**Background**

Contract electronics assemblers still solder connectors and other through-hole parts by hand after the reflow line. They need a four-axis benchtop soldering robot that one operator can load, teach and change over several times a shift. We expect to build 200 a year.

**Goals**

- Travel of 400 mm left to right, 300 mm front to back and 200 mm vertically. The tool turns 200° each way.
- Speeds of 800 mm/s horizontally, 300 mm/s vertically and 420°/s in turning.
- The work support carries 20 kg.
- The tip returns to a taught point within 0.1 mm.
- The iron's approach angle can be set between jobs, from upright to at least 50°, without losing taught points.
- It feeds 0.8 mm flux-cored wire at 40 mm/s or more, and reports a jam or an empty reel.
- The tip is cleaned without the operator.

**Constraints**

- The whole set, with heater station and teaching tablet, fits a bench of 1,500 × 900 mm, stands no higher than 1,050 mm above it and weighs under 70 kg.
- Supply is 120 V. The robot draws 480 W; the heater station has its own cord.
- The station's L-shaped iron has an 18 mm clamping barrel.
- Solder reels are 66 mm across and 58 mm wide, with a 19 mm bore.
- The first board is 231.7 × 179.7 × 1.6 mm, with connectors hanging 10 mm below it.
- The customer's fume extraction ends in two hoses of 76 mm bore.
- An emergency stop, or a guard contact, removes drive power, and the head must not fall. Electrical equipment follows IEC 60204-1.
- Moving parts can be lubricated on the bench with hand tools.
- We machine, cut, fold, weld and assemble in house. Outside suppliers offer castings, mouldings, extrusions, printed parts, springs, grinding, heat treatment, coatings and circuit boards.

**Design reasoning**

**Move the board or move the bridge**

The tip presses on a joint with only a few newtons, so cutting forces don't size this machine. Acceleration does. With 20 kg on it, the work support and its fixture come to about 25 kg. I want 800 mm/s in about 0.16 s, which is 5 m/s² and 125 N.

A travelling bridge would leave that load at rest, but it needs guides on both sides of the base, and the tip wanders front to back. With a fixed bridge and a moving table, the tip always stays on one line, 330 mm behind the front edge. The fume intake can then stand still 320 mm behind it, and the tip cleaner can stand on the same line. A 225 mm table over 300 mm of travel sweeps 525 mm, which suits a base 590 mm deep. I take the moving table.

Two 12 mm aluminium side plates carry the bridge and form the sides of the base. Each weighs about 3.3 kg. In steel the pair would add nearly 13 kg and push the 61 kg set past the 70 kg limit.

The bridge beam and the Y bed share one extruded trough, 149 mm wide and 49 mm high, with a closed box along one side. Its second moment is about 530,000 mm⁴. Over 576 mm, 100 N in the middle bends it by 100 × 576³ / (48 × 69,000 × 530,000) = 0.01 mm. The Y bed sags about as much under the loaded table. The steel cross bars below it, 30 × 25 mm, are softer: up to 0.1 mm with the whole load on one. That sag repeats, so teaching takes it in.

**Screws for X, Y and Z**

X and Y use a 12 mm ball screw of 20 mm lead. At 800 mm/s it turns at 2,400 rpm; a 10 mm lead would need 4,800 rpm from a motor rated at 3,000. For 160 N at 90% efficiency the torque is 160 × 0.02 / (2π × 0.9) = 0.57 N m, and the 200 W servo gives 0.64 N m. A motor in line with the X screw would not fit between the side plates, so a 1:1 toothed belt folds it alongside.

Each screw runs in a preloaded angular contact pair at the drive end and floats at the other. Two 15 mm profile rails, 80 mm apart, guide each saddle of X and Y. With 200 N at the table's edge, 130 mm out, the nearer rail carries 200 × (130 + 40) / 80 = 425 N. At a corner, one of that rail's two blocks takes 425 × (120.5 + 24) / 48 = 1,280 N, against a static rating of about 5.6 kN.

Z has to lift about 5 kg. Its 10 mm lead screw needs 140 × 0.01 / (2π × 0.9) = 0.25 N m for 140 N, from a motor of 0.32 N m. The motor's spring brake of 0.4 N m holds about 250 N at the screw.

To keep the head slim I guide Z on a single rail with two preloaded blocks, 62 mm apart. The tip hangs 495 mm below the middle of those blocks, so each micrometre of give between them becomes 8 at the tip. That is the weakest point for repeatability, and the reason for the preload.

**Turning past a full circle**

R needs 400° in all, which a fixed peg can't allow. A pin in the spindle therefore carries a floating ring along until the ring's slots end, at 205° each way. The tool weighs about 1.5 kg. With the iron tilted right over, its radius of gyration is about 80 mm, which makes 0.01 kg m². Reaching 420°/s in 0.1 s takes 0.7 N m; a stepper through a 3:1 belt gives 1 N m.

**Iron, wire and approach angle**

If the iron tilted about a pivot 152 mm above the tip, 60° would move the tip 152 mm and spoil every taught point. So the carrier is clamped to an arc plate whose 152 mm radius is centred on the tip, and the tip stays put from 0 to 60°. Tilt is set by hand because it changes only between jobs. A small slide and spring let the iron give way by 4 mm, pressing with an estimated 4.5 to 6 N when upright.

The feeder sits beside the iron and turns with it. A hardened steel roller with a sharp edge grooves the wire down to its flux; a grooved brass roller backs it. The edge sinks 0.25 mm. I estimate 33 N for that and set the lever at 42 N, both to be tested. At one turn a second the roller feeds about 50 mm/s. A knurled wheel that only the wire turns shows a jam or an empty reel when its pulses lag.

**Making 200 a year**

That number doesn't carry moulds or castings, so most pieces are laser-cut and folded sheet, or milled or turned from stock. The shared trough is worth a die: beam and bed together use about 210 m a year. It carries 0.5 mm of extra metal in its floor, so that rail and bearing seats can be machined true. X and Y also share the saddle, bearing support, bracket and retainer. The deck, catch box and fume plate are stainless, because flux or hot dross lands there.

**Power, cables and stopping**

A 48 V supply feeds five drivers in the base. With every axis at rated force and full speed it would give 9.3 A, or 446 W; the motion program must cap it at 408 W, or 8.5 A. The stop button drops two force-guided relays in series, and a guard contact joins the same circuit. Drive power goes, the Z brake closes, and X and Y brake on shorted windings. Battery-backed encoders replace home switches.

One cable chain follows X and a second follows Z. The tool's cables hang in a wide loop, so R can turn its 200° each way.

**Assembly and service**

Cross bars and the finished X axis go on the dowels of the left side plate, and the right one closes the frame. Base pan and front panels follow, then the Y axis, electrics, head, chains and tool. Deck, cleaner, table and fixture come next, hoses and tablet last. The two halves of the beam's cover slide out under the carriage for greasing. Y is slower: fixture, table and deck must come off first. Its belt is tensioned from behind, through slots in the rear panel.

**Against the brief**

- Travel and turning: met, 400 × 300 × 200 mm and 200° each way. That the tool's hanging cables follow the whole turn freely is to be tested.
- Speeds: met by calculation. X and Y need 2,400 rpm and Z 1,800, from motors rated at 3,000; R's stepper turns at 210.
- 20 kg load: met by calculation, with over four times in hand on the worst block.
- Repeatability of 0.1 mm: to be tested, with Z's short guide as the risk.
- Approach angle: met, 60°. How closely the tip keeps its taught point after a change is to be tested.
- Wire: about 50 mm/s, met by calculation; jam and empty-reel signals to be tested.
- Tip cleaning: two driven wire brushes do it; result to be tested.
- Bench: met, about 1,210 × 780 mm over the tablet arm, wire loop and hose bends, and 918 mm high. The brake for the Z screw must go on top, where 132 mm is left.
- Mass: met at an estimated 61 kg.
- 120 V: met, the power supply takes 100 to 240 V and the station is made for 120 V.
- 480 W: met by calculation only with a power cap, which isn't in the model yet. 446 W out would allow it only if the supply were at least 93% efficient. At the more usual 90% it would draw 446 / 0.9 = 496 W, so the motion program must cap the output at 480 × 0.85 = 408 W, which allows for a supply of only 85% and slows the ramps a little when all axes pull at once.
- Iron, reel, board and hoses: met, all fit. The iron's clamp is bored 18 mm, the reel has a 60 mm fork and an 18.7 mm arbor, the board a 232 × 180 mm recess with 25 mm risers under the nest, and the hoses 76 mm collars. Fume capture is to be tested.
- Stop: missed. The head holds only while the Z belt is whole: the brake sits on the motor, so a broken belt lets the head and its hot tip down. No robot may ship until a spring brake of the same 0.4 N m acts on the Z screw itself and a switch at the belt cuts drive power when it breaks, at the cost of some room and weight on the carriage. Still to be worked out are a longer end for the screw, which now stops level with its pulley, a mount above the belt that takes the brake's torque, a switch that feels the belt go, and the leads of both through the X chain. How far the head drops before that brake bites is to be tested. The model has neither this brake nor the switch.
- IEC 60204-1: to be assessed before release, with tests of earth bonding and insulation and a fault check of the stop circuit.
- Greasing: met, slowly on Y. Z's rail and screw are reached from the side, past the edge of their cover, with the head lowered.

Two weak spots remain. At 800 mm/s the loaded table carries 8 J and its rotor 1.6 J, while an end buffer takes 9 J, so braking must remove the rest. How much the shorted windings take out has still to be worked out; if it is too little, the buffers must grow. And near the bottom of its travel only the program keeps the tip off the fixture and the cleaner: full travel ends 1 mm below the table's top. The program needs height limits over both, proven before any robot ships.

design.py (build123d, millimetres) builds the pieces and their assembly, and ends with product, the parts list, where each made piece names the folder of its shop programs. Its other words: bodies: what moves as one, the first standing still; joins: how the copies of a body hold; joints: a tree, each at 0 in the pose drawn; stops: copies that meet at the end of a range; couples: gears, screws, belts and cables; followers: pushed along until they touch; springs: their two ends; cables: drawn only; order: each copy with the way it comes from, and how far; show: about six seconds of the product at work; beside: lies by the product; pushed: stays until it is moved on; bends: pressed aside as the other moves; carries: the load of its use; yearly: how many are made in a year; spec: the ratings, loads, sizes and flows of such a product; drives: what moves each axis; tools: tool points with their payload; harnesses: wires and cables with their ends, holds and runs, cut to length. Part 1 of 5:

FILE: design.py
"""Four-axis benchtop soldering robot: a fixed bridge, a table on Y, and a head on X, Z and R with a wire feeder."""
import functools
import math

from build123d import *


CUT = Mode.SUBTRACT
RIGHT, LEFT, BACK, FRONT, UP, DOWN = (1, 0, 0), (-1, 0, 0), (0, 1, 0), (0, -1, 0), (0, 0, 1), (0, 0, -1)


def spot(way, at):
    """A place on a face; its z points out of the face."""
    return Plane(at, x_dir=BACK if abs(way[0]) > 0.5 else RIGHT, z_dir=way).location


def grid(way, xs, ys, zs):
    """Places on a face at every combination of the coordinates."""
    xs, ys, zs = (v if isinstance(v, (tuple, list, range)) else [v] for v in (xs, ys, zs))
    return [spot(way, (x, y, z)) for x in xs for y in ys for z in zs]


def pair(half, middle=0):
    return (middle - half, middle + half)


def sunk(places, depth):
    return [at * Pos(0, 0, -depth) for at in places]


def behind(places, thickness):
    """The same places, seen from the other face of a sheet."""
    return [at * Rot(180, 0, 0) for at in sunk(places, thickness)]


def on(frames, places):
    return [frame * at for frame in (frames if isinstance(frames, list) else [frames]) for at in places]


def polar(radius, degrees):
    """Across and up, for an angle from the vertical."""
    return radius * math.sin(math.radians(degrees)), radius * math.cos(math.radians(degrees))


# ---- Screw holes: ISO 261 coarse pitch, ISO 273 medium clearance
PITCH = {2.5: 0.45, 3: 0.5, 4: 0.7, 5: 0.8, 6: 1, 8: 1.25}
CLEAR = {2.5: 2.9, 3: 3.4, 4: 4.5, 5: 5.5, 6: 6.6, 8: 9}
COUNTERBORE = {2.5: 5, 3: 6.5, 4: 8, 5: 9.5, 6: 11}
SINK = {2.5: 3, 3: 4, 4: 4.5, 5: 5.5, 6: 6.5}
CLINCH_HOLE = {3: 4.2, 4: 5.4, 6: 8.7}
LEAD_IN, TIE_HOLE, SPACER_L, RETAINER_T = 0.3, 4.5, 28, 2
DOWEL_PRESS, DOWEL_SLIP, FRAME_DOWEL_SLIP = 0.02, 3.05, 5.05  # a dowel is pressed into one piece and slips into the other

# ---- Base and bridge; the origin is on the bench under the middle of the front
WIDTH, DEPTH, HEIGHT, SIDE_T = 600, 590, 598, 12
INNER = WIDTH / 2 - SIDE_T
BASE_Z, DECK_Z, DECK_T, SHEET = 11, 90, 2, 1.5
NOSE_Y, NOSE_R, NOSE_SLOPE, SEAM_X = 62, 12, 5, -86
NOSE_Z = DECK_Z - NOSE_Y * math.tan(math.radians(NOSE_SLOPE))
CAP_Y, CAP_Z, COLUMN_TOP_Y, COLUMN_FOOT_Y, COLUMN_R = 436, 544, 498, 471, 40
PAN_Z, LEDGE_Z, REAR_Y = BASE_Z + 2 * SHEET, DECK_Z - DECK_T, DEPTH - SHEET
BAR_W, BAR_H, LEDGE, FRONT_RAIL_W, FRONT_RAIL_H = 30, 25, 12, 10, 20
BAR_Y, LEDGE_X, LEDGE_Y = (125, REAR_Y - BAR_W / 2), INNER - LEDGE / 2, NOSE_Y + FRONT_RAIL_W
FOOT_X, RELIEF_Z = pair(250), 14
BAR_BOLTS = grid(RIGHT, SIDE_T, pair(7.5, BAR_Y[0]) + pair(7.5, BAR_Y[1]), PAN_Z + BAR_H / 2)
BAR_DOWEL_Z, KEY_WAY_Z = 19.5, 17
STRAP_POST_AT = spot(RIGHT, (WIDTH / 2, 365, 20))
LEDGE_SCREW_Y, DECK_SCREW_Y, DECK_SCREW_X = pair(210, 330) + (330,), (95, 250, 410, 565), (-140, 20, 150)
DECK_SCREWS = grid(UP, pair(LEDGE_X), DECK_SCREW_Y, DECK_Z) + grid(UP, DECK_SCREW_X, NOSE_Y + FRONT_RAIL_W / 2, DECK_Z)
FRONT_RAIL_SCREWS = grid(FRONT, pair(LEDGE_X), NOSE_Y, LEDGE_Z - LEDGE / 2)
PANEL_SCREW_X, PANEL_SCREW_Y, PANEL_SCREW_Z = (-260, -110, -60, 100, 195), 15, 78
NOSE = Pos(0, NOSE_Y, DECK_Z) * Rot(NOSE_SLOPE, 0, 0)
STOP_AT, BUTTONS, LAMPS = NOSE * Pos(227, -28), [NOSE * Pos(x, -27) for x in (169, 265)], [NOSE * Pos(x, -25) for x in (-231, -147)]
REAR_SCREWS = grid(BACK, pair(70) + pair(215), DEPTH, PAN_Z + BAR_H / 2) + grid(BACK, pair(LEDGE_X), DEPTH, LEDGE_Z - LEDGE / 2)

# ---- Electrics in the base
INLET_AT, BATTERY_AT, FAN_AT, ENTRY_AT = (spot(BACK, (x, DEPTH, 63)) for x in (-18, -68, -105, -150))
INLET_SCREWS, FAN_SCREWS = grid(UP, pair(29), 0, 0), grid(UP, pair(16), pair(16), 0)
BOARD_W, BOARD_L, BOARD_T = 100, 190, 1.6
BOARD_AT = Pos(-222, REAR_Y - 0.5 - BOARD_L / 2, PAN_Z + SPACER_L)
BOARD_HOLES = grid(UP, pair(45), (-90, 3, 58), 0)
PORTS = {"USB": (-38, 18), "cleaner": (-20.5, 13), "station": (-4, 16), "line": (15.5, 19), "guard": (36, 18)}  # x on the board, width
PORT_Z = (-1, 14)
DRIVERS = [Pos(-228, y, PAN_Z) for y in (355, 295, 235, 175)] + [Pos(228, 296, PAN_Z) * Rot(0, 0, 90)]  # X, Z, R, feed, Y
DRIVER_SCREWS, SUPPLY_AT, SUPPLY_SCREWS = [spot(UP, (s * 39, s * 20, 0)) for s in (-1, 1)], Pos(-43, 355, PAN_Z), grid(UP, pair(50), pair(112), 0)
INLET_L, STOP_L, BARREL_L, MOUNT_H = 34, 32, 20, 4
RESISTOR_AT, RESISTOR_L, RESISTOR_SCREWS = Pos(-222, 435, PAN_Z), 50, [spot(UP, (s * 19.85, s * 10.7, 0)) for s in (-1, 1)]
EARTH_AT, BOND_AT, DECK_EARTH_AT = Pos(-50, 530, PAN_Z), Pos(-55, 510, PAN_Z), spot(DOWN, (-50, 500, LEDGE_Z))
PAN_SCREWS, BASE_TIE = grid(DOWN, (-150, 0, 150), BAR_Y, PAN_Z - SHEET), Pos(-132, 465, PAN_Z)
PAN_MOUNTS = {f"{name} {k}": Pos(x, y, PAN_Z) * Rot(0, 0, a) for name, row in {
    "motors": ((-128, 290, 0),), "mains": ((-12, 500, 0),), "bus": ((-109, 350, 0), (-109, 260, 0), (-20, 205, 90), (170, 205, 90)),
    "panel": ((-279, 390, 0), (-279, 180, 0), (-245, 80, 90), (-175, 80, 90), (-20, 80, 90), (135, 80, 90))}.items() for k, (x, y, a) in enumerate(row, 1)}

# ---- X and Y slides; x runs from the drive end, y from the screw, z from the rail seats
BEAM_L, BED_L = 2 * INNER, 476
X_AXIS, Y_AXIS = Pos(-INNER, 504, 556), Pos(84, 585, 48) * Rot(0, 0, -90)
FLOOR_T, WALL_Z, SEAT_STOCK = 9, 40, 0.5
PROFILE_Y, TROUGH, VOID_Y, VOID_Z = (-63, 86), 57, (62, 81), 30
RAIL_Y, RAIL_FROM, RAIL_PITCH, BLOCK_X, BLOCK_H = 40, 38, 40, 24, 16  # MGN15C rails and blocks
SCREW_Z, MOTOR_Y, MOTOR_Z, MOTOR_X, BRACKET_T = 16, 126, 11, 25, 3
SUPPORT_X, SUPPORT_L, SUPPORT_W, TAIL = 31, 16, 44, 5
SADDLE_L, SADDLE_Z, WING_T, RIB_Y, STRIP_W, SLOT_W = 80, 50, 8.5, 19, 28, 48
SADDLE_FROM, X_TRAVEL, Y_TRAVEL, Z_TRAVEL, XY_LEAD, Z_LEAD = 101, 400, 300, 200, 20, 10
X_POSE, Y_POSE = 110, 270
STRIP_H, GROOVE_Y, GROOVE_Z = 11, 8, 29.5  # the slot covers are channels, whose flanges run in grooves of the saddles
BUFFER_L, BUFFER_T = 12, 8  # squeezed to half its length, a buffer takes 9 J with 3.6 kN
AXES, SADDLES = [X_AXIS, Y_AXIS], [X_AXIS * Pos(X_POSE, 0), Y_AXIS * Pos(Y_POSE, 0)]
BLOCK_PLACES = grid(UP, pair(BLOCK_X), pair(RAIL_Y), 0)
BLOCK_HOLES = grid(UP, pair(10), pair(12.5), BLOCK_H)
NUT_HOLES, Z_NUT_HOLES, NUT_FLANGE = grid(UP, pair(16), pair(8), 0), grid(UP, pair(14), pair(6), 0), 6
NUT_AT = spot(RIGHT, (SADDLE_L / 2, 0, SCREW_Z))
NIP, R_NIP = 0.3, 0.1  # the paired bearings stand proud of their seats, so that the retainers clamp them
JOURNAL_K5 = 8.005  # ISO 286 k5 seat of the floating 608 bearing
RIB_SCREWS, RIB_DOWELS = grid(UP, pair(25), pair(RIB_Y), SADDLE_Z), grid(UP, 0, pair(RIB_Y), SADDLE_Z)
SUPPORT_SCREWS, STRIP_SCREWS = grid(DOWN, SUPPORT_L / 2, pair(16), 0), grid(UP, SUPPORT_L / 2, pair(7), WALL_Z)
RETAINER_SCREWS, BUFFER_AT = grid(LEFT, 0, pair(16), SCREW_Z), Pos(SUPPORT_L, 0, 30)
NEMA23, NEMA17 = grid(UP, pair(23.57), pair(23.57), 0), grid(UP, pair(15.5), pair(15.5), 0)  # NEMA 23 and NEMA 17 faces
MOTOR_AT, JOURNAL_AT = spot(LEFT, (MOTOR_X, MOTOR_Y, MOTOR_Z)), spot(LEFT, (SUPPORT_X, 0, SCREW_Z))
BRACKET_SCREWS = grid(BACK, (45, 75), PROFILE_Y[1], (8, 23))
BOX_Y = sum(VOID_Y) / 2
BEAM_BOLTS = [(-52, -4.2), (10, -4.2), (BOX_Y, -4.2), (BOX_Y, 35)]
BED_BOLTS = grid(UP, (19, 460), pair(27.2), SEAT_STOCK)
BEAM_DOWELS, BED_DOWELS = [(-40, -4.2), (52, -4.2)], grid(UP, (19, 466), -RAIL_Y, -FLOOR_T)
Y_MOTOR_SCREWS = [at.position for at in on(Y_AXIS * MOTOR_AT, NEMA23)]
BEAM_COVER_SCREWS, GUARD_SCREWS = grid(UP, range(60, 517, 152), (-60, BOX_Y), WALL_Z), grid(UP, (24, 36), BOX_Y, WALL_Z)
PULLEY_UP, PULLEY_D = 10, 18.34  # 20 teeth of 3 mm pitch


def supports(length):
    return [Pos(SUPPORT_X, 0), Pos(length - TAIL, 0) * Rot(0, 0, 180)]


def rail_holes(length):
    count = int((length - 20) // RAIL_PITCH)
    return grid(UP, [length / 2 + RAIL_PITCH * (k - count / 2) for k in range(count + 1)], 0, 0)


RAILS, X_RAIL_L, Y_RAIL_L, Z_RAIL_L = grid(UP, RAIL_FROM, pair(RAIL_Y), 0), 520, 420, 320

# ---- Table and board fixture; the origin is in the middle of the table's underside
TABLE_Y = 8  # set back on its saddle, so that table and fixture end their travel 30 short of the stop button
TABLE = Pos((SADDLES[1] * Pos(-TABLE_Y, 0, SADDLE_Z)).position)
TABLE_W, TABLE_D, TABLE_T, TABLE_GRID = 260, 225, 10, range(-100, 101, 50)
FIXTURE_W, FIXTURE_D, FIXTURE_T, FIXTURE_Y, RISER_H, NEST_W, NEST_D = 296, 280, 6, 27, 25, 288, 270
RISER_W, RECESS, RECESS_X, RECESS_Y = 15, 1.2, pair(116), (-75, 105)  # a board of 1.6 stands proud under the clamps
NEST_LEDGE, FINGER_X, FINGER_Y = 4, 134, (-21, 1)  # the board lies on a ledge round a window, into which its parts hang
JOINT_X, JOINT_Y = range(-104, 105, 16), range(-55, 86, 35)
FIXTURE_AT = TABLE * Pos(0, FIXTURE_Y, TABLE_T)
NEST_AT = FIXTURE_AT * Pos(0, 0, FIXTURE_T + RISER_H)
FIXTURE_SCREWS, FIXTURE_DOWELS = grid(UP, pair(100), pair(50, 50 - FIXTURE_Y), FIXTURE_T), grid(UP, pair(118), 0, 0)  # a key reaches the screws through the window
RISERS, CLAMPS = grid(UP, (-100, 0, 100), pair(121), 0), grid(UP, pair(126), (-45, 25, 95), FIXTURE_T)
RISER_DOWEL_X, CLAMP_L = 25, 28
NEST_DOWELS = on([RISERS[0], RISERS[-1]], [Pos(RISER_DOWEL_X, 0, FIXTURE_T)])
CLAMP_SLOPE = (BOARD_T - RECESS) / (CLAMPS[-1].position.X + CLAMP_L / 2 - RECESS_X[1])  # heel on the nest, toe on the board
CLAMP_PLACES = [at * Rot(0, 0, 180 * (at.position.X < 0)) * Pos(CLAMP_L / 2, 0) * Rot(0, math.degrees(CLAMP_SLOPE), 0) * Pos(-CLAMP_L / 2, 0) for at in CLAMPS]
CLAMP_SCREWS = sunk(CLAMPS, -BRACKET_T - CLAMP_SLOPE * (CLAMP_L / 2 + 3.5))

# ---- Head; the origin is on the R axis, level with the cover's lower edge
HEAD = Pos(X_POSE - INNER, 330, 546)
COVER_W, COVER_T, COVER_R, COVER_Y = 80, 1, 30, (-38, 70)
NOTCH_Z, SHOULDER_Z, COVER_H = 193, 254, 314
BODY_W, BODY_Y, BODY_Z, BODY_WALL, Z_SEAT_Y, Z_SCREW_Y, Z_MOTOR_Y = 64, (72, 108), (-3, 323), 4, 100, 72, 132
Z_FACE_Y, Z_FOOT_T, Z_TOP = 57.5, 10, BODY_Z[1] + SUPPORT_L
Z_SADDLE_Z, SLIDE_W, SLIDE_Y, SLIDE_Z, SLIDE_RIB = (210, 310), COVER_W - 2 * COVER_T, (45, 53), (2, 300), 6
ANGLE_L, ANGLE_T, ANGLE_Z, GUSSET_T, GUSSET_L = 100, 10, 60, 12, 78
ON_Z_RAIL = Plane((0, Z_SEAT_Y, 0), x_dir=UP, z_dir=FRONT).location
Z_BLOCKS = [ON_Z_RAIL * Pos(z, 0) for z in (225, 287)]
Z_CAP, Z_SADDLE_GRIP = Z_TOP - NIP, 21.5  # the head support's top face; the saddle under its screws' heads
Z_JOURNAL_AT, Z_MOTOR_AT, Z_NUT_AT = Pos(0, Z_SCREW_Y, Z_TOP), Pos(0, Z_MOTOR_Y, Z_CAP), Pos(0, Z_SCREW_Y, Z_SADDLE_Z[1])
BODY_SCREWS = grid(BACK, pair(20), BODY_Y[1], (90, 145))
BODY_DOWELS = [spot(BACK, (x, BODY_Y[1], z)) for x, z in ((-20, 81), (20, 154))]
Z_TOP_DOWELS, Z_FOOT_DOWELS = grid(UP, pair(17), 104, BODY_Z[1]), grid(DOWN, pair(17), 104, BODY_Z[0])
Z_TOP_SCREWS, Z_FOOT_SCREWS = grid(UP, pair(27), 103, BODY_Z[1]), grid(DOWN, pair(27), 103, BODY_Z[0])
Z_BUMPERS = [spot(UP, (23, Z_SCREW_Y, BODY_Z[0])), spot(DOWN, (23, Z_SCREW_Y, BODY_Z[1]))]
Z_STRIP_SCREWS = [grid(FRONT, pair(23), Z_FACE_Y, z) for z in (BODY_Z[0] - Z_FOOT_T / 2, Z_TOP - 5)]
Z_RETAINER_SCREWS, Z_PLATE_SCREWS, Z_SPACERS = grid(UP, pair(16), Z_SCREW_Y, Z_TOP), grid(UP, pair(15), 95, Z_CAP), grid(UP, 0, (92, 103), Z_CAP)
SLIDE_SCREWS = grid(FRONT, pair(35), SLIDE_Y[1], (222, 290))
SLIDE_DOWELS, HOUSING_DOWELS = [spot(FRONT, (x, SLIDE_Y[1], z)) for x, z in ((-35, 234), (35, 278))], grid(BACK, pair(26), SLIDE_Y[0], 19)
COVER_SCREWS = [at for way in (LEFT, RIGHT) for at in grid(way, way[0] * SLIDE_W / 2, 49, (25, 85, 200, 255))]
HOUSING_W, HOUSING_Z, HOUSING_SCREWS = 62, (4, 34), grid(BACK, pair(16), SLIDE_Y[0], (11, 27))
R_SPACERS, R_PLATE_Z = grid(UP, pair(26), pair(15), HOUSING_Z[1]), HOUSING_Z[1] + RETAINER_T + SPACER_L
R_MOTOR_AT, R_BELT_Z = spot(DOWN, (0, 30.3, R_PLATE_Z + BRACKET_T)), 44.5
R_PULLEY_D, R_PINION_D, R_TAKE_UP = 37.69, 12.22, 2.4  # 60 and 20 teeth of 2 mm pitch, 7 of them in mesh
# A pin in the spindle carries a floating ring along until the ring's slots end: R stops at 205 degrees each way
STOP_RING_D, STOP_RING_T, STOP_SLOT_R, STOP_SLOT_W, STOP_SWING, STOP_ANGLES = (30, 56), 4, 21.5, 4.4, 49, (0, 120, 240)
STOP_SCREWS = [spot(DOWN, (*polar(STOP_SLOT_R, a), HOUSING_Z[0])) for a in STOP_ANGLES]
STOP_RING_AT, STOP_PIN_AT = Pos(0, 0, HOUSING_Z[0] - 5), spot(RIGHT, (9.5, 0, 1))
RINGS, SPINDLE_FLAT = {"outer": (24, 27.8, 14), "inner": (15.2, 19, 14), "collar": (8.2, 11.5, 4)}, (37, 44)  # bore, outside, length
SPOOL_Y, SPOOL_Z, SPOOL_D, SPOOL_W, FORK_W = -10, 292, 66, 58, 60
SPOOL_BORE, ARBOR_D = 19, 18.7  # the 3/4 inch bore of solder reels
SPOOL_AT = spot(LEFT, (FORK_W / 2, SPOOL_Y, SPOOL_Z))
REEL_AT, PLUNGER_AT = SPOOL_AT * Pos(0, 0, (FORK_W - SPOOL_W) / 2), spot(RIGHT, (ARBOR_D / 2, 0, FORK_W / 2))
FORK_SCREWS, SHELF_SCREWS = grid(FRONT, pair(20), SLIDE_Y[0], 245), grid(FRONT, pair(22), SLIDE_Y[0], 206)
SHELF_Z, TAB_Y, TAB_ANGLE, GUIDE_H = 190, -12, 55, 11
TAB = Pos(0, TAB_Y, SHELF_Z) * Rot(-TAB_ANGLE, 0, 0)
GUIDE_AT = TAB * spot(DOWN, (0, -25, 0))

# ---- Cable chains
CHAIN_W, CHAIN_H, LINK = 36, 20, 20
X_CHAIN_R, X_CHAIN_RUNS, Z_CHAIN_R, Z_CHAIN_RUNS, Z_CHAIN_X = 55, (40, 220), 48, (170, 150), -89
X_CHAIN_AT = Pos(66, 620, 574)
Z_CHAIN_AT = Plane((Z_CHAIN_X, 80, 310), x_dir=UP, z_dir=FRONT).location
ANCHOR_Y = Z_CHAIN_AT.position.Y + Z_CHAIN_R + CHAIN_H / 2
TRAY_X, TRAY_Z = (0, 217), 509
TRAY_TIE, X_ARM_TIE = Pos(10, X_CHAIN_AT.position.Y, TRAY_Z) * Rot(0, 0, 90), Pos(8, 290, ANGLE_Z + ANGLE_T + BRACKET_T) * Rot(0, 0, 90)
ANCHOR_TIE, Z_ARM_TIE = spot(FRONT, (Z_CHAIN_X, ANCHOR_Y, 125)), spot(FRONT, (Z_CHAIN_X, SLIDE_Y[0] - BRACKET_T, 147))
TRAY_SCREWS = grid(BACK, (40, 120, 200), DEPTH, 571)
X_ARM_SCREWS = grid(UP, pair(13), 202, ANGLE_Z + ANGLE_T)
Z_FIXED_SCREWS, Z_MOVING_SCREWS = grid(BACK, (-26, -13), BODY_Y[1] + ANGLE_T, 127), grid(FRONT, (-30, -12), SLIDE_Y[0], 165)


def chain_screws(radius, runs):
    """In the end links, the fixed one first."""
    return [grid(UP, 8 - run, pair(9.5), z - CHAIN_H / 2) for run, z in zip(runs, (-radius, radius))]


X_CHAIN_SCREWS = [on(X_CHAIN_AT, end) for end in chain_screws(X_CHAIN_R, X_CHAIN_RUNS)]
Z_CHAIN_SCREWS = [on(Z_CHAIN_AT, end) for end in chain_screws(Z_CHAIN_R, Z_CHAIN_RUNS)]

# ---- Soldering tool; the origin is the iron's tip
TOOL = HEAD * Pos(0, 0, -239)
PLATE_X, PLATE_Y, PLATE_Z = (-66, 64), (-22, 26), (199, 209)
FLANGE_Z, FLANGE_T, FLANGE_SCREWS = -30, 7, grid(DOWN, pair(10.5), pair(10.5), 0)
ARC_R, ARC_W, ARC_T, ARC_END, TILT, CLAMP_SPREAD = 152, 40, 6, 68, 60, 3.5
ARC_SEAT_Y = PLATE_Y[1] + 1.5  # the arc plate is rebated, and its shoulder bears under the tool plate
ARC_SCREWS = grid(BACK, (-23, 0), ARC_SEAT_Y, 204)
ARC_DOWEL, FLANGE_DOWEL = spot(BACK, (-11.5, ARC_SEAT_Y, 204)), Pos(15, 0)
TILT_SCREWS = grid(BACK, pair(polar(ARC_R, CLAMP_SPREAD)[0]), PLATE_Y[1], polar(ARC_R, CLAMP_SPREAD)[1])
CARRIER_X, CARRIER_Y, CARRIER_Z, LEDGES, FLOAT, HEEL = (22, 40, 50), (-10, 20), (88, 176), (94, 168), 4, 11
FLOAT_RAIL_AT = Plane((CARRIER_X[1], 0, 103), x_dir=UP, z_dir=LEFT).location  # MGN9C rail and block
FLOAT_RAIL_HOLES, FLOAT_BLOCK_AT, FLOAT_BLOCK_HOLES = grid(UP, (7.5, 47.5), 0, 0), FLOAT_RAIL_AT * Pos(27, 0), grid(UP, pair(5), pair(7.5), 10)
HOLDER_T, HOLDER_TOP, ARM_TOP, SPRING_X, IRON_D, ROD_X, ROD_Y, NOZZLE_Z = 9.5, 150, 112, 26, 18, -24, 7, 26
PINCH_SCREW, ROD_SCREW = spot(LEFT, (-13, -14, 103)), spot(FRONT, (ROD_X, -1, 103))
NOZZLE_AT, NOZZLE_D, NOZZLE_WALL, ROD_D = Pos(ROD_X, 0, NOZZLE_Z), 2.5, 0.7, 6
NOZZLE_AXIS, UNION_Z, UNION_L = NOZZLE_AT * Rot(0, -45, 0), 10, 16
TOOL_TIE, CORD_AT = Pos(-50, 8, PLATE_Z[1]) * Rot(0, 0, 90), spot(FRONT, (0, -42, 152))
SHIELD_SCREWS = grid(FRONT, (36, 56), PLATE_Y[0], 204)
FEEDER_X, FEEDER_Y, FEEDER_Z = (-66, -16.5), (-35, -11), (131, 199)
POCKET_X, FEEDER_FLOOR, LEVER_LIFT = (-63.5, -24), -19.5, 4.8
FEED_X, FEED_Z, WIRE_X, WIRE_Y, LEVER_X, PIVOT_Z, LEVER_SPRING_Z, LEVER_T = -49, 163, -40.5, -26.9, -34, 145, 181, 4.8
FEED_MOTOR_AT, FEED_MOTOR_HOLES = spot(FRONT, (FEED_X, FEEDER_Y[1], FEED_Z)), grid(UP, pair(11.5), pair(11.5), 0)  # NEMA 11 face
LEVER_AT = spot(FRONT, (LEVER_X, FEEDER_FLOOR, PIVOT_Z))
PINCH_AT = LEVER_AT * Pos(0, FEED_Z - PIVOT_Z, LEVER_T + 0.1)
LEVER_SPRING_AT = spot(RIGHT, (LEVER_X, FEEDER_FLOOR - 3.1, LEVER_SPRING_Z))
RELEASE_R, RELEASE_D, OUTLET_L, FUNNEL_D = 44, 6, 25.5, 3.8  # the outlet's funnel stands 6.5 under the rollers' nip
RELEASE_AT = LEVER_AT * Pos(0, RELEASE_R, LEVER_T + 0.1)
WHEEL_AT, WHEEL_D, DISC_D, DISC_Z = spot(FRONT, (-44.8, FEEDER_FLOOR, 180)), 9, 18, (11, 11.8)  # the wire bends 0.6 over the sensing wheel
FEEDER_GUIDES = [spot(UP, (WIRE_X, WIRE_Y, FEEDER_Z[1])), spot(DOWN, (WIRE_X, WIRE_Y, FEEDER_Z[0]))]
FEEDER_SCREWS, SENSOR_LUG = grid(UP, (-60, -26), -15, FEEDER_Z[1]), Pos(-12.8, 6.5)
SENSOR_PORT = spot(LEFT, (FEEDER_X[0], -24, WHEEL_AT.position.Z))
LID_SCREWS = [spot(FRONT, (x, FEEDER_Y[0], z)) for x, z in ((-60, 196), (-26, 134))]

# ---- Tip cleaner; the origin is on the deck, under the wall that carries the brushes
CLEANER = Pos(-147, 330, DECK_Z)
CLEANER_L, CLEANER_W, CLEANER_Z, CATCH_L, SEAT_T, STAND_X = 74, 80, (30, 92), 50, 5, -41
SEAT_SCREWS, STAND_SCREWS = grid(UP, pair(35, STAND_X), 0, 0), grid(UP, pair(41, STAND_X), pair(41), SEAT_T)
SEAT_TURNED = on(Pos(CATCH_L / 2, CATCH_L / 2) * Rot(0, 0, -90), SEAT_SCREWS)  # its second place, a quarter turn about the brushes
CHASSIS_SCREWS = grid(UP, pair(22, -CLEANER_L / 2), 0, CLEANER_Z[0])
BRUSHES, BRUSH_MOTOR_HOLES = grid(RIGHT, -SHEET, pair(11.5), 74), grid(UP, 0, pair(8), 0)
BRUSH_SHAFTS, TUFT_PITCH, BRUSH_SCREW_Z = on(BRUSHES, [Rot(0, 0, 90)]), 1.5, 6.5  # the set screws face up
BRUSH_HUBS = [at * Pos(0, 0, k * TUFT_PITCH / 2) for k, at in enumerate(BRUSH_SHAFTS)]  # their rows of bristles mesh 2 deep
HOOD_SCREWS, CATCH_SCREWS, CATCH_LID_SCREWS = ([spot(way, (x, way[1] * y, z)) for way in (FRONT, BACK)] for x, y, z in ((-37, 40, 41), (-9, 41, 74), (25, 42, 84)))
CLEANER_CORD_AT, BRUSH_MOTOR_L = spot(LEFT, (-CLEANER_L, 0, 78)), 50

# ---- Fume intake
FUME_Y, FUME_Z, FUME_H, PORT_X, PORT_D, DUCT_R, DUCT_LEAN = 650, 245, 104, 135, 76, 55, 17
FUME_PORTS = grid(BACK, pair(PORT_X), FUME_Y + SHEET, FUME_Z)
DUCTS, DUCT_CUFF, DUCT_L = [at * Rot(0, 0, lean) for at, lean in zip(FUME_PORTS, pair(DUCT_LEAN))], 28, 180
FUME_SCREW_Y, FUME_SCREW_Z = 575, pair(35, FUME_Z)

TIE_MOUNTS = PAN_MOUNTS | {"deck": Pos(-270, 540, DECK_Z), "riser": spot(BACK, (-195, FUME_Y + SHEET, FUME_Z))}

# ---- Heater station and tablet
STATION_AT, STATION_W, STATION_D, STATION_H = Pos(-397, 45), 145, 211, 107
TABLET_AT, TABLET_W, TABLET_H, TABLET_T = Pos(-449, 377, 327) * Rot(0, 0, 30) * Rot(90, 0, 0) * Rot(0, 0, 3), 330, 222, 10
ARM_FOOT, ARM_ELBOW = Vector(-575, 440, 0), Vector(-775, 480, 160)
ARM_WRIST = (TABLET_AT * Pos(0, -10, -45)).position


# ================================================================ Features

def slab(xs, ys, zs, mode=Mode.ADD):
    with Locations((min(xs), min(ys), min(zs))):
        Box(*(abs(b - a) for a, b in (xs, ys, zs)), align=Align.MIN, mode=mode)


def boss(d, z0, z1, places=(Location(),), mode=Mode.ADD):
    with Locations(*sunk(places, -(z0 + z1) / 2)):
        Cylinder(d / 2, abs(z1 - z0), mode=mode)


def drilled(places, d, depth):
    boss(d, -depth, 0, places, CUT)


def bored(places, d, depth):
    """A seat with a lead-in at its mouth."""
    drilled(places, d, depth)
    with Locations(*sunk(places, LEAD_IN / 2)):
        Cone(d / 2, d / 2 + LEAD_IN, LEAD_IN, mode=CUT)


def tapped(places, m, depth):
    """A blind thread, with the tap drill three pitches deeper."""
    core, reach = m - PITCH[m], depth + 3 * PITCH[m]
    drilled(places, m, depth)
    drilled(places, core, reach)
    with Locations(*sunk(places, reach + 0.15 * core)):
        Cone(0, core / 2, 0.3 * core, mode=CUT)


def reamed(places, d, depth):
    """A blind dowel hole, with the point of its drill."""
    core = d - 0.2
    drilled(places, d, depth)
    with Locations(*sunk(places, depth + 0.15 * core)):
        Cone(0, core / 2, 0.3 * core, mode=CUT)


def counterbored(places, m, depth, sink=None):
    drilled(places, CLEAR[m], depth)
    drilled(places, COUNTERBORE[m], sink or SINK[m])


def tie_holes(at, depth):
    drilled(on(at, grid(UP, pair(8), 0, 0)), TIE_HOLE, depth)


def slotted(places, d, play, depth, angle=0):
    with BuildSketch(*(Plane(at) for at in places)) as slots:
        SlotOverall(d + play, d, rotation=angle)
    extrude(slots.sketch, -depth, mode=CUT)


def outline(plane, corners):
    """A polygon; a third number at a corner is its radius."""
    if sum(a[0] * b[1] - a[1] * b[0] for a, b in zip(corners, [*corners[1:], corners[0]])) < 0:
        corners = corners[::-1]
    with BuildSketch(plane) as sketch:
        Polygon(*(c[:2] for c in corners), align=None)
        for corner in corners:
            if len(corner) > 2 and corner[2]:
                fillet(sketch.vertices().sort_by_distance(corner[:2])[0], corner[2])
    return sketch.sketch


def oblong(us, vs, r=0):
    return [(us[0], vs[0], r), (us[1], vs[0], r), (us[1], vs[1], r), (us[0], vs[1], r)]


def mirrored(half):
    return half + [(-c[0], *c[1:]) for c in reversed(half)]


def prism(axis, span, corners, mode=Mode.ADD):
    """An outline in (y, z), (x, z) or (x, y), extruded along the third axis."""
    plane = {"x": Plane.YZ.offset(min(span)), "y": Plane.XZ.offset(-max(span)), "z": Plane.XY.offset(min(span))}[axis]
    extrude(outline(plane, corners), max(span) - min(span), dir=plane.z_dir, mode=mode)


def folded(axis, span, line, t):
    """Bent sheet: the metal lies left of the line. The inside radius is t, or a corner's third number."""
    points = [Vector(*p[:2]) for p in line]
    ways = [(b - a).normalized() for a, b in zip(points, points[1:])]
    near, far = [], []
    for corner, p, a, b in zip(line, points, [ways[0], *ways], [*ways, ways[-1]]):
        q = p + Vector(-a.Y - b.Y, a.X + b.X) * (t / (1 + a.dot(b)))
        turn, r = a.cross(b).Z, corner[2] if len(corner) > 2 else t
        radii = (0, 0) if abs(turn) < 1e-6 else (r + t, r) if turn > 0 else (r, r + t)
        near.append((p.X, p.Y, radii[0]))
        far.append((q.X, q.Y, radii[1]))
    prism(axis, span, near + far[::-1])


def turned(profile):
    """A profile of (diameter, z), revolved about z."""
    revolve(outline(Plane.XZ, [(c[0] / 2, *c[1:]) for c in profile]), Axis.Z)


def hexagon(flats, z0, z1, mode=Mode.ADD):
    prism("z", (z0, z1), [polar(flats / math.sqrt(3), 30 + 60 * k) for k in range(6)], mode)


def shaft_flat(d, z0, z1):
    slab((d / 2 - 0.5, d), pair(d), (z0, z1), CUT)


# ================================================================ Base and bridge

SIDE_DOWELS = [(y, PAN_Z + BAR_DOWEL_Z) for y in BAR_Y] + [(X_AXIS.position.Y + y, X_AXIS.position.Z + z) for y, z in BEAM_DOWELS]


@functools.cache
def side_plate():
    with BuildPart() as p:
        prism("x", (0, SIDE_T), [(0, BASE_Z, 3), (DEPTH, BASE_Z), (DEPTH, HEIGHT, 3), (CAP_Y, HEIGHT, 3), (CAP_Y, CAP_Z, 3), (COLUMN_TOP_Y, CAP_Z, 10),
                                 (COLUMN_FOOT_Y, DECK_Z, COLUMN_R), (NOSE_Y, DECK_Z), (0, NOSE_Z, NOSE_R)])
        counterbored(BAR_BOLTS, 6, SIDE_T)
        counterbored([spot(RIGHT, (SIDE_T, X_AXIS.position.Y + y, X_AXIS.position.Z + z)) for y, z in BEAM_BOLTS], 5, SIDE_T)
        tapped(grid(LEFT, 0, LEDGE_SCREW_Y, LEDGE_Z - LEDGE / 2) + grid(LEFT, 0, FUME_SCREW_Y, FUME_SCREW_Z), 4, 7.6)
        reamed([spot(LEFT, (0, y, z)) for y, z in SIDE_DOWELS], 5 - DOWEL_PRESS, 8.5)
    return p.part


def make_right_side_plate():
    with BuildPart() as p:
        add(side_plate())
        tapped([Pos(-INNER, 0) * STRAP_POST_AT], 4, 7.6)
    return p.part


def make_left_side_plate():
    with BuildPart() as p:
        mirror(side_plate(), Plane.YZ)
    return p.part


def cross_bar(y):
    slab(pair(INNER), pair(BAR_W / 2), (0, BAR_H))
    for way in (LEFT, RIGHT):
        tapped(grid(way, way[0] * INNER, pair(7.5), BAR_H / 2), 6, 12)
        reamed(grid(way, way[0] * INNER, 0, BAR_DOWEL_Z), FRAME_DOWEL_SLIP, 10)
    tapped(grid(DOWN, FOOT_X, 0, 0), 8, 13)
    tapped(grid(DOWN, [at.position.X for at in PAN_SCREWS[::2]], 0, 0), 4, 8)
    bolts, dowels = ([Pos(at.position.X, at.position.Y - y, BAR_H) for at in on(Y_AXIS, places) if abs(at.position.Y - y) < BAR_W] for places in (BED_BOLTS, BED_DOWELS))
    tapped(bolts, 5, 9.5)
    drilled(dowels, 5 - DOWEL_PRESS, 10)


def make_front_cross_bar():
    with BuildPart() as p:
        cross_bar(BAR_Y[0])
    return p.part


def make_rear_cross_bar():
    with BuildPart() as p:
        cross_bar(BAR_Y[1])
        tapped(on(Pos(0, -BAR_Y[1], -PAN_Z), sunk(REAR_SCREWS[:4], SHEET)), 4, 8)
        prism("z", (RELIEF_Z, BAR_H), oblong((161, 249), (-30, -7), 6), CUT)  # clears the Y motor
        for screw in Y_MOTOR_SCREWS:  # ways for the key that tensions the Y belt
            slab(pair(5, screw.X), pair(BAR_W), (KEY_WAY_Z, BAR_H), CUT)
    return p.part


def make_deck_ledge():
    with BuildPart() as p:
        slab(pair(LEDGE / 2), (LEDGE_Y, REAR_Y), pair(LEDGE / 2))
        drilled(grid(RIGHT, LEDGE / 2, LEDGE_SCREW_Y, 0), CLEAR[4], LEDGE)
        drilled(grid(UP, 0, DECK_SCREW_Y, LEDGE / 2), 3, LEDGE)
        tapped([spot(FRONT, (0, LEDGE_Y, 0)), spot(BACK, (0, REAR_Y, 0))], 4, 8)
    return p.part


def make_front_ledge():
    with BuildPart() as p:
        slab(pair(INNER), (0, FRONT_RAIL_W), (-FRONT_RAIL_H, 0))
        counterbored(grid(FRONT, pair(LEDGE_X), 0, -LEDGE / 2), 4, FRONT_RAIL_W)
        drilled(grid(FRONT, PANEL_SCREW_X, 0, PANEL_SCREW_Z - LEDGE_Z), 4.5, FRONT_RAIL_W)
        tapped(grid(UP, DECK_SCREW_X, FRONT_RAIL_W / 2, 0), 3, 7)
    return p.part


PAN_NUTS = on(DRIVERS, DRIVER_SCREWS) + on(SUPPLY_AT, SUPPLY_SCREWS) + on(RESISTOR_AT, RESISTOR_SCREWS) + on(BOARD_AT, sunk(BOARD_HOLES, SPACER_L))


def make_bottom_pan():
    with BuildPart() as p:
        slab(pair(INNER - 0.5), (5, REAR_Y - 0.5), (PAN_Z - SHEET, PAN_Z))
        drilled(grid(UP, FOOT_X, BAR_Y, PAN_Z), CLEAR[8], SHEET)
        drilled(PAN_NUTS + grid(UP, PANEL_SCREW_X, PANEL_SCREW_Y, PAN_Z), CLINCH_HOLE[3], SHEET)
        drilled(PAN_SCREWS, 5, SHEET)
        drilled([EARTH_AT, BOND_AT], 4, SHEET)
        tie_holes(BASE_TIE, SHEET)
        slotted(grid(UP, range(-165, -60, 10), 175, PAN_Z), 4, 36, SHEET, 90)
    return p.part


def nose_panel(span):
    folded("x", span, [(NOSE_Y, PANEL_SCREW_Z - 7), (NOSE_Y, DECK_Z), (0, NOSE_Z, NOSE_R - SHEET), (0, BASE_Z), (24, BASE_Z)], SHEET)
    xs = [x for x in PANEL_SCREW_X if span[0] < x < span[1]]
    drilled(grid(BACK, xs, NOSE_Y, PANEL_SCREW_Z), CLINCH_HOLE[3], SHEET)
    drilled(grid(DOWN, xs, PANEL_SCREW_Y, BASE_Z), 4, SHEET)


def make_control_panel():
    with BuildPart() as p:
        nose_panel((SEAM_X + 0.3, INNER - 0.3))
        drilled([STOP_AT], 22.3, SHEET)  # IEC 60947-5-1 D22 hole
        drilled(BUTTONS, 12.2, SHEET)
    return p.part


def make_lamp_panel():
    with BuildPart() as p:
        nose_panel((0.3 - INNER, SEAM_X - 0.3))
        drilled(LAMPS, 8.2, SHEET)
    return p.part


def make_rear_panel():
    with BuildPart() as p:
        slab(pair(INNER - 0.3), (REAR_Y, DEPTH), (BASE_Z, LEDGE_Z - 0.3))
        drilled(REAR_SCREWS, CLEAR[4], SHEET)
        prism("y", (REAR_Y, DEPTH), oblong(pair(24, INLET_AT.position.X), pair(14, INLET_AT.position.Z), 1), CUT)
        drilled(on(INLET_AT, INLET_SCREWS), CLINCH_HOLE[3], SHEET)
        drilled([BATTERY_AT], 18.3, SHEET)
        drilled([ENTRY_AT], 30, SHEET)
        slotted([spot(BACK, (screw.X, DEPTH, screw.Z)) for screw in Y_MOTOR_SCREWS], 6, 3, SHEET)  # for the key that tensions the Y belt
        drilled(on(FAN_AT, FAN_SCREWS), CLEAR[3], SHEET)
        for xs, play in ((pair(3), 32), (pair(9), 26), (pair(15), 14)):
            slotted(on(FAN_AT, grid(UP, xs, 0, 0)), 4, play, SHEET, 90)
        for x, w in PORTS.values():
            at = (BOARD_AT * Pos(x, 0)).position
            prism("y", (REAR_Y, DEPTH), oblong(pair(w / 2, at.X), [at.Z + z for z in PORT_Z], 1), CUT)
    return p.part


def make_deck():
    with BuildPart() as p:
        slab(pair(INNER - 0.3), (NOSE_Y + 0.3, DEPTH), (LEDGE_Z, DECK_Z))
        prism("z", (LEDGE_Z, DECK_Z), oblong(pair(SLOT_W / 2, Y_AXIS.position.X), (106, 557), 3), CUT)
        drilled(DECK_SCREWS, 3.8, DECK_T)
        drilled(on(CLEANER, SEAT_SCREWS + SEAT_TURNED), CLINCH_HOLE[4], DECK_T)
        drilled([DECK_EARTH_AT], 4, DECK_T)
    return p.part


def make_slot_edging():
    with BuildPart() as p:
        prism("z", (0, 0.5), oblong(pair(40), pair(236), 2))
        prism("z", (0, 0.5), oblong(pair(SLOT_W / 2), pair(225.5), 3), CUT)
    return p.part


def make_fume_plate():
    with BuildPart() as p:
        folded("z", pair(FUME_H / 2), [(INNER, FUME_SCREW_Y - FUME_Y - 15), (INNER, SHEET), (-INNER, SHEET), (-INNER, FUME_SCREW_Y - FUME_Y - 15)], SHEET)
        drilled(grid(BACK, pair(PORT_X), SHEET, 0), PORT_D + 0.2, SHEET)
        for way in (LEFT, RIGHT):
            drilled(grid(way, way[0] * INNER, FUME_SCREW_Y - FUME_Y, [z - FUME_Z for z in FUME_SCREW_Z]), 5, SHEET)
    return p.part


def make_fume_collar():
    with BuildPart() as p:
        turned(oblong((PORT_D - 3, PORT_D), (-SHEET, 25)))
    return p.part


def make_chain_tray():
    with BuildPart() as p:
        folded("x", TRAY_X, [(DEPTH, 582), (DEPTH, TRAY_Z - SHEET), (644, TRAY_Z - SHEET), (644, TRAY_Z + 22)], SHEET)
        drilled(sunk(TRAY_SCREWS, -SHEET), CLEAR[4], SHEET)
        drilled(X_CHAIN_SCREWS[0], CLINCH_HOLE[3], SHEET)
        tie_holes(TRAY_TIE, SHEET)
    return p.part


# ================================================================ X and Y slides

PROFILE = [(PROFILE_Y[0], -FLOOR_T, 1), (PROFILE_Y[1], -FLOOR_T, 1), (PROFILE_Y[1], WALL_Z, 1), (TROUGH, WALL_Z, 1), (TROUGH, SEAT_STOCK, 1),
           (-TROUGH, SEAT_STOCK, 1), (-TROUGH, WALL_Z, 1), (PROFILE_Y[0], WALL_Z, 1)]
PROFILE_VOID = oblong(VOID_Y, (SEAT_STOCK, VOID_Z), 1)
BELT_WINDOW = oblong((-10, 19), (1.5, VOID_Z - 1), 5)


def slide_profile(length, rail):
    """The extruded trough with its stiffening box, and the seats and holes that X and Y share."""
    prism("x", (0, length), PROFILE)
    prism("x", (0, length), PROFILE_VOID, CUT)
    prism("y", (TROUGH, PROFILE_Y[1]), BELT_WINDOW, CUT)
    for y in pair(RAIL_Y):
        slab((0, length), pair(7.6, y), (0, SEAT_STOCK), CUT)
    for span in ((-10, 55), (length - 30, length + 10)):
        prism("z", (0, SEAT_STOCK), oblong(span, pair(SUPPORT_W / 2 + 0.03), 7), CUT)
    drilled(on(RAILS, rail_holes(rail)), 3, FLOOR_T)
    counterbored(on(supports(length), sunk(SUPPORT_SCREWS, -FLOOR_T)), 5, FLOOR_T)
    drilled(BRACKET_SCREWS, 4, 5)


def make_beam():
    with BuildPart() as p:
        slide_profile(BEAM_L, X_RAIL_L)
        tapped([spot(way, (x, y, z)) for way, x in ((LEFT, 0), (RIGHT, BEAM_L)) for y, z in BEAM_BOLTS], 5, 11)
        reamed([spot(way, (x, y, z)) for way, x in ((LEFT, 0), (RIGHT, BEAM_L)) for y, z in BEAM_DOWELS], FRAME_DOWEL_SLIP, 10)
        tapped(BEAM_COVER_SCREWS[::2], 3, 7)
        drilled(BEAM_COVER_SCREWS[1::2] + GUARD_SCREWS, 3, WALL_Z - VOID_Z)
        drilled(on(X_AXIS.inverse(), TRAY_SCREWS), 4, 5)
    return p.part


def make_y_bed():
    with BuildPart() as p:
        slide_profile(BED_L, Y_RAIL_L)
        drilled(BED_BOLTS, CLEAR[5], FLOOR_T + SEAT_STOCK)
        drilled(sunk(BED_DOWELS, -FLOOR_T - SEAT_STOCK), FRAME_DOWEL_SLIP, FLOOR_T + SEAT_STOCK)
    return p.part


def make_bearing_support():
    with BuildPart() as p:
        slab((NIP, SUPPORT_L), pair(SUPPORT_W / 2), (0, WALL_Z))
        mouth = [spot(LEFT, (NIP, 0, SCREW_Z))]
        drilled(mouth, 18, SUPPORT_L)
        bored(mouth, 22, 14 - NIP)  # a pair of 708 bearings, or a floating 608
        tapped(SUPPORT_SCREWS, 5, 9.8)
        tapped(sunk(RETAINER_SCREWS, NIP) + STRIP_SCREWS, 3, 7)
    return p.part


def make_buffer():  # 90 Shore A
    with BuildPart() as p:
        prism("z", (0, BUFFER_T), oblong((0, BUFFER_L), pair(SUPPORT_W / 2), 1))
    return p.part


def make_bearing_retainer():
    with BuildPart() as p:
        prism("z", (0, BRACKET_T), oblong(pair(21), pair(14), 3))
        boss(18, 0, BRACKET_T, mode=CUT)
        drilled(grid(UP, pair(16), 0, BRACKET_T), CLEAR[3], BRACKET_T)
    return p.part


def make_saddle():
    with BuildPart() as p:
        wing = (BLOCK_H, BLOCK_H + WING_T)
        prism("x", pair(SADDLE_L / 2), mirrored([(23, 1.5), (23, wing[0]), (56, wing[0]), (56, wing[1]), (23, wing[1]), (23, SADDLE_Z), (15, SADDLE_Z),
                                                 (15, GROOVE_Z), (GROOVE_Y, GROOVE_Z), (GROOVE_Y, WALL_Z - 2)]))
        drilled([NUT_AT], 14, SADDLE_L)
        bored([NUT_AT], 24.1, 31)
        tapped(on(NUT_AT, NUT_HOLES), 3, 7)
        drilled(sunk(on(BLOCK_PLACES, BLOCK_HOLES), -WING_T), CLEAR[3], WING_T)
        tapped(RIB_SCREWS, 4, 8)
        drilled(RIB_DOWELS, 3 - DOWEL_PRESS, 8)
    return p.part


def make_motor_bracket():
    with BuildPart() as p:
        folded("z", pair(28.5, MOTOR_Z), [(MOTOR_X - BRACKET_T, MOTOR_Y + 31), (MOTOR_X - BRACKET_T, PROFILE_Y[1]), (85, PROFILE_Y[1])], BRACKET_T)
        slotted(sunk([MOTOR_AT], -BRACKET_T), 38.4, 3, BRACKET_T)
        slotted(sunk(on(MOTOR_AT, NEMA23), -BRACKET_T), CLEAR[4], 3, BRACKET_T)
        drilled(sunk(BRACKET_SCREWS, -BRACKET_T), CLEAR[4], BRACKET_T)
    return p.part


def slot_strip(length, beyond):
    """A channel between the buffers, with a flat tab on each bearing support."""
    top, half = WALL_Z + DECK_T, STRIP_W / 2
    start, stop = SUPPORT_X + SUPPORT_L + BUFFER_L + 1, length - TAIL - SUPPORT_L - BUFFER_L - 1
    folded("x", (start, stop), [(half, top - STRIP_H), (half, top), (-half, top), (-half, top - STRIP_H)], DECK_T)
    slab((start - DECK_T, stop + DECK_T), pair(half - 2 * DECK_T - 0.5), (WALL_Z, top))  # bend reliefs
    for span in ((SUPPORT_X - 1, start - DECK_T), (stop + DECK_T, length + beyond)):
        prism("z", (WALL_Z, top), oblong(span, pair(half), 2))
    drilled(sunk(on(supports(length), STRIP_SCREWS), -DECK_T), 3.8, DECK_T)


def make_x_slot_cover():
    with BuildPart() as p:
        slot_strip(BEAM_L, -0.5)
    return p.part


def make_y_slot_cover():
    with BuildPart() as p:
        slot_strip(BED_L, 1)
    return p.part


def cover_half(span, screws):
    """Either half slides out under the carriage, to grease the rails or change the belt."""
    top = (WALL_Z, WALL_Z + DECK_T)
    slab((0.5, BEAM_L - 0.5), span, top)
    prism("z", top, oblong((SUPPORT_X - 2, BEAM_L + 6), pair(SLOT_W / 2), 3), CUT)
    drilled(sunk(screws, -DECK_T), 3.8, DECK_T)


def make_beam_cover():
    with BuildPart() as p:
        cover_half((0.3, PROFILE_Y[1]), BEAM_COVER_SCREWS[1::2] + GUARD_SCREWS)
    return p.part


def make_beam_front_cover():
    with BuildPart() as p:
        cover_half((PROFILE_Y[0] - 1, -0.3), BEAM_COVER_SCREWS[::2])  # it overhangs for the web beside its holes
    return p.part


def make_belt_guard():
    with BuildPart() as p:
        top, back, low, bevel = WALL_Z + DECK_T + SHEET, MOTOR_Y + 41, MOTOR_Z - 32, 8  # the bevel lets the punch out of the last bend
        lip = PROFILE_Y[1] + 0.5
        folded("x", (3, 43), [(lip + 5, low), (back, low), (back, top - bevel), (back - bevel, top), (SLOT_W / 2 + 1, top)], SHEET)
        folded("x", (3, 19), [(lip, -FLOOR_T), (lip, low), (lip + 5, low)], SHEET)  # floor and lip shut the belt in from below
        folded("z", (low + 4, top - bevel - 3), [(3, back), (-1, back), (-1, PROFILE_Y[1] + 2)], SHEET)
        slab((-1, SHEET - 1), (PROFILE_Y[1] + 2, back - bevel), (top - bevel - 3, top - 4))
        drilled(sunk(GUARD_SCREWS, -DECK_T - SHEET), CLEAR[3], SHEET)
    return p.part


# ================================================================ Table and fixture

def make_table():
    with BuildPart() as p:
        slab(pair(TABLE_W / 2), pair(TABLE_D / 2), (0, TABLE_T))
        chamfer(p.edges().filter_by(Axis.Z), 8)
        turn = Pos(0, -TABLE_Y, TABLE_T - SADDLE_Z) * Rot(0, 0, 90)
        counterbored(on(turn, RIB_SCREWS), 4, TABLE_T)
        drilled(on(turn, RIB_DOWELS), DOWEL_SLIP, TABLE_T)
        drilled(grid(UP, TABLE_GRID, TABLE_GRID, TABLE_T), 4, TABLE_T)
        drilled(sunk(FIXTURE_DOWELS, -TABLE_T), 5 - DOWEL_PRESS, TABLE_T)
    return p.part


def make_fixture_base():
    with BuildPart() as p:
        prism("z", (0, FIXTURE_T), oblong(pair(FIXTURE_W / 2), pair(FIXTURE_D / 2), 3))
        drilled(FIXTURE_SCREWS, CLEAR[4], FIXTURE_T)
        drilled(on(Pos(0, -FIXTURE_Y, FIXTURE_T), FIXTURE_DOWELS), 5.1, FIXTURE_T)
        drilled(sunk(RISERS, -FIXTURE_T), 4, FIXTURE_T)
        drilled(NEST_DOWELS, 5 - DOWEL_PRESS, FIXTURE_T)
    return p.part


def make_fixture_riser():
    with BuildPart() as p:
        slab(pair(38), pair(RISER_W / 2), (0, RISER_H))
        boss(CLEAR[4], 0, RISER_H, mode=CUT)
        drilled([Pos(RISER_DOWEL_X, 0, RISER_H)], CLEAR[5], RISER_H)
    return p.part


def make_fixture_nest():
    with BuildPart() as p:
        prism("z", (0, FIXTURE_T), oblong(pair(NEST_W / 2), pair(NEST_D / 2), 3))
        slab(RECESS_X, RECESS_Y, (FIXTURE_T - RECESS, FIXTURE_T), CUT)
        drilled(grid(UP, *((a + 5, b - 5) for a, b in (RECESS_X, RECESS_Y)), FIXTURE_T), 18, RECESS)  # room for the board's corners
        x, front, back = RECESS_X[1] - NEST_LEDGE, RECESS_Y[0] + NEST_LEDGE, RECESS_Y[1] - NEST_LEDGE
        finger = [(x, FINGER_Y[0], 2), (FINGER_X, FINGER_Y[0], 9), (FINGER_X, FINGER_Y[1], 9), (x, FINGER_Y[1], 2)]
        prism("z", (0, FIXTURE_T), mirrored([(x, front, 9), *finger, (x, back, 9)]), CUT)
        drilled(NEST_DOWELS, FRAME_DOWEL_SLIP, FIXTURE_T)
        counterbored(sunk(RISERS, -FIXTURE_T), 4, FIXTURE_T, 1)
        drilled(CLAMPS, 3, FIXTURE_T)
    return p.part

def make_board_clamp():
    with BuildPart() as p:
        prism("z", (0, BRACKET_T), oblong(pair(CLAMP_L / 2), pair(7), 3))
        boss(CLEAR[3], 0, BRACKET_T, mode=CUT)
    return p.part


# ================================================================ Z slide

Z_PROFILE = mirrored([(BODY_W / 2, BODY_Y[1], 0.5), (BODY_W / 2, BODY_Y[0], 0.5), (BODY_W / 2 - BODY_WALL, BODY_Y[0], 0.5), (BODY_W / 2 - BODY_WALL, Z_SEAT_Y - SEAT_STOCK, 3)])
ON_X_SADDLE = HEAD.inverse() * SADDLES[0] * Pos(0, 0, ANGLE_T)


def make_x_carriage():
    with BuildPart() as p:
        y, z = BODY_Y[1], ANGLE_Z
        angle = [(y + ANGLE_T, z + ANGLE_L), (y, z + ANGLE_L), (y, z), (y + ANGLE_L, z), (y + ANGLE_L, z + ANGLE_T)]
        prism("x", pair(BODY_W / 2), angle + [(y + ANGLE_T, z + ANGLE_T, 8.5)])
        prism("x", pair(GUSSET_T / 2), angle + [(y + GUSSET_L, z + ANGLE_T, 8.5)])
        counterbored(on(ON_X_SADDLE, RIB_SCREWS), 4, ANGLE_T)
        reamed(behind(on(ON_X_SADDLE, RIB_DOWELS), ANGLE_T), DOWEL_SLIP, 7.5)
        drilled(sunk(BODY_DOWELS, -ANGLE_T), DOWEL_SLIP, ANGLE_T)
        drilled(sunk(BODY_SCREWS, -ANGLE_T), CLEAR[4], ANGLE_T)
        drilled(X_ARM_SCREWS + Z_FIXED_SCREWS, 4, ANGLE_T)
    return p.part


def make_z_body():
    with BuildPart() as p:
        prism("z", BODY_Z, Z_PROFILE)
        slab(pair(7.6), (Z_SEAT_Y - SEAT_STOCK, Z_SEAT_Y), BODY_Z, CUT)
        drilled(on(ON_Z_RAIL, rail_holes(Z_RAIL_L)), 3, 8)
        drilled(BODY_SCREWS, 4, 8.5)
        tapped(Z_TOP_SCREWS + Z_FOOT_SCREWS, 4, 8)
        reamed(BODY_DOWELS + Z_TOP_DOWELS + Z_FOOT_DOWELS, 3 - DOWEL_PRESS, 8.5)
    return p.part


def make_z_head_support():
    with BuildPart() as p:
        t, mouth = Z_CAP - BODY_Z[1], sunk([Z_JOURNAL_AT], NIP)
        slab(pair(BODY_W / 2), (Z_FACE_Y, BODY_Y[1]), (BODY_Z[1], Z_CAP))
        drilled(mouth, 18, t)
        bored(mouth, 22, 14 - NIP)  # a pair of 708 bearings
        counterbored(sunk(Z_TOP_SCREWS, -t), 4, t, t - 5.5)
        drilled(sunk(Z_TOP_DOWELS, -t), DOWEL_SLIP, t)
        tapped(sunk(Z_RETAINER_SCREWS, NIP) + Z_PLATE_SCREWS + Z_SPACERS + Z_BUMPERS[1:], 3, 7)
        tapped(Z_STRIP_SCREWS[1], 3, 5.5)
    return p.part


def make_z_foot_support():
    with BuildPart() as p:
        slab(pair(BODY_W / 2), (Z_FACE_Y, BODY_Y[1]), (BODY_Z[0] - Z_FOOT_T, BODY_Z[0]))
        mouth = [Pos(0, Z_SCREW_Y, BODY_Z[0])]
        drilled(mouth, 18, Z_FOOT_T)
        bored(mouth, 22, 8)  # a floating 608 bearing
        counterbored(sunk(Z_FOOT_SCREWS, -Z_FOOT_T), 4, Z_FOOT_T)
        drilled(Z_BUMPERS[:1], 3, Z_FOOT_T)
        drilled(sunk(Z_FOOT_DOWELS, -Z_FOOT_T), DOWEL_SLIP, Z_FOOT_T)
        tapped(Z_STRIP_SCREWS[0], 3, 5.5)
    return p.part


def make_z_slot_cover():
    with BuildPart() as p:
        prism("y", (Z_FACE_Y - SHEET, Z_FACE_Y), oblong(pair(30), (BODY_Z[0] - Z_FOOT_T, Z_TOP), 2))
        drilled(sunk(Z_STRIP_SCREWS[0] + Z_STRIP_SCREWS[1], -SHEET), 3.8, SHEET)
    return p.part
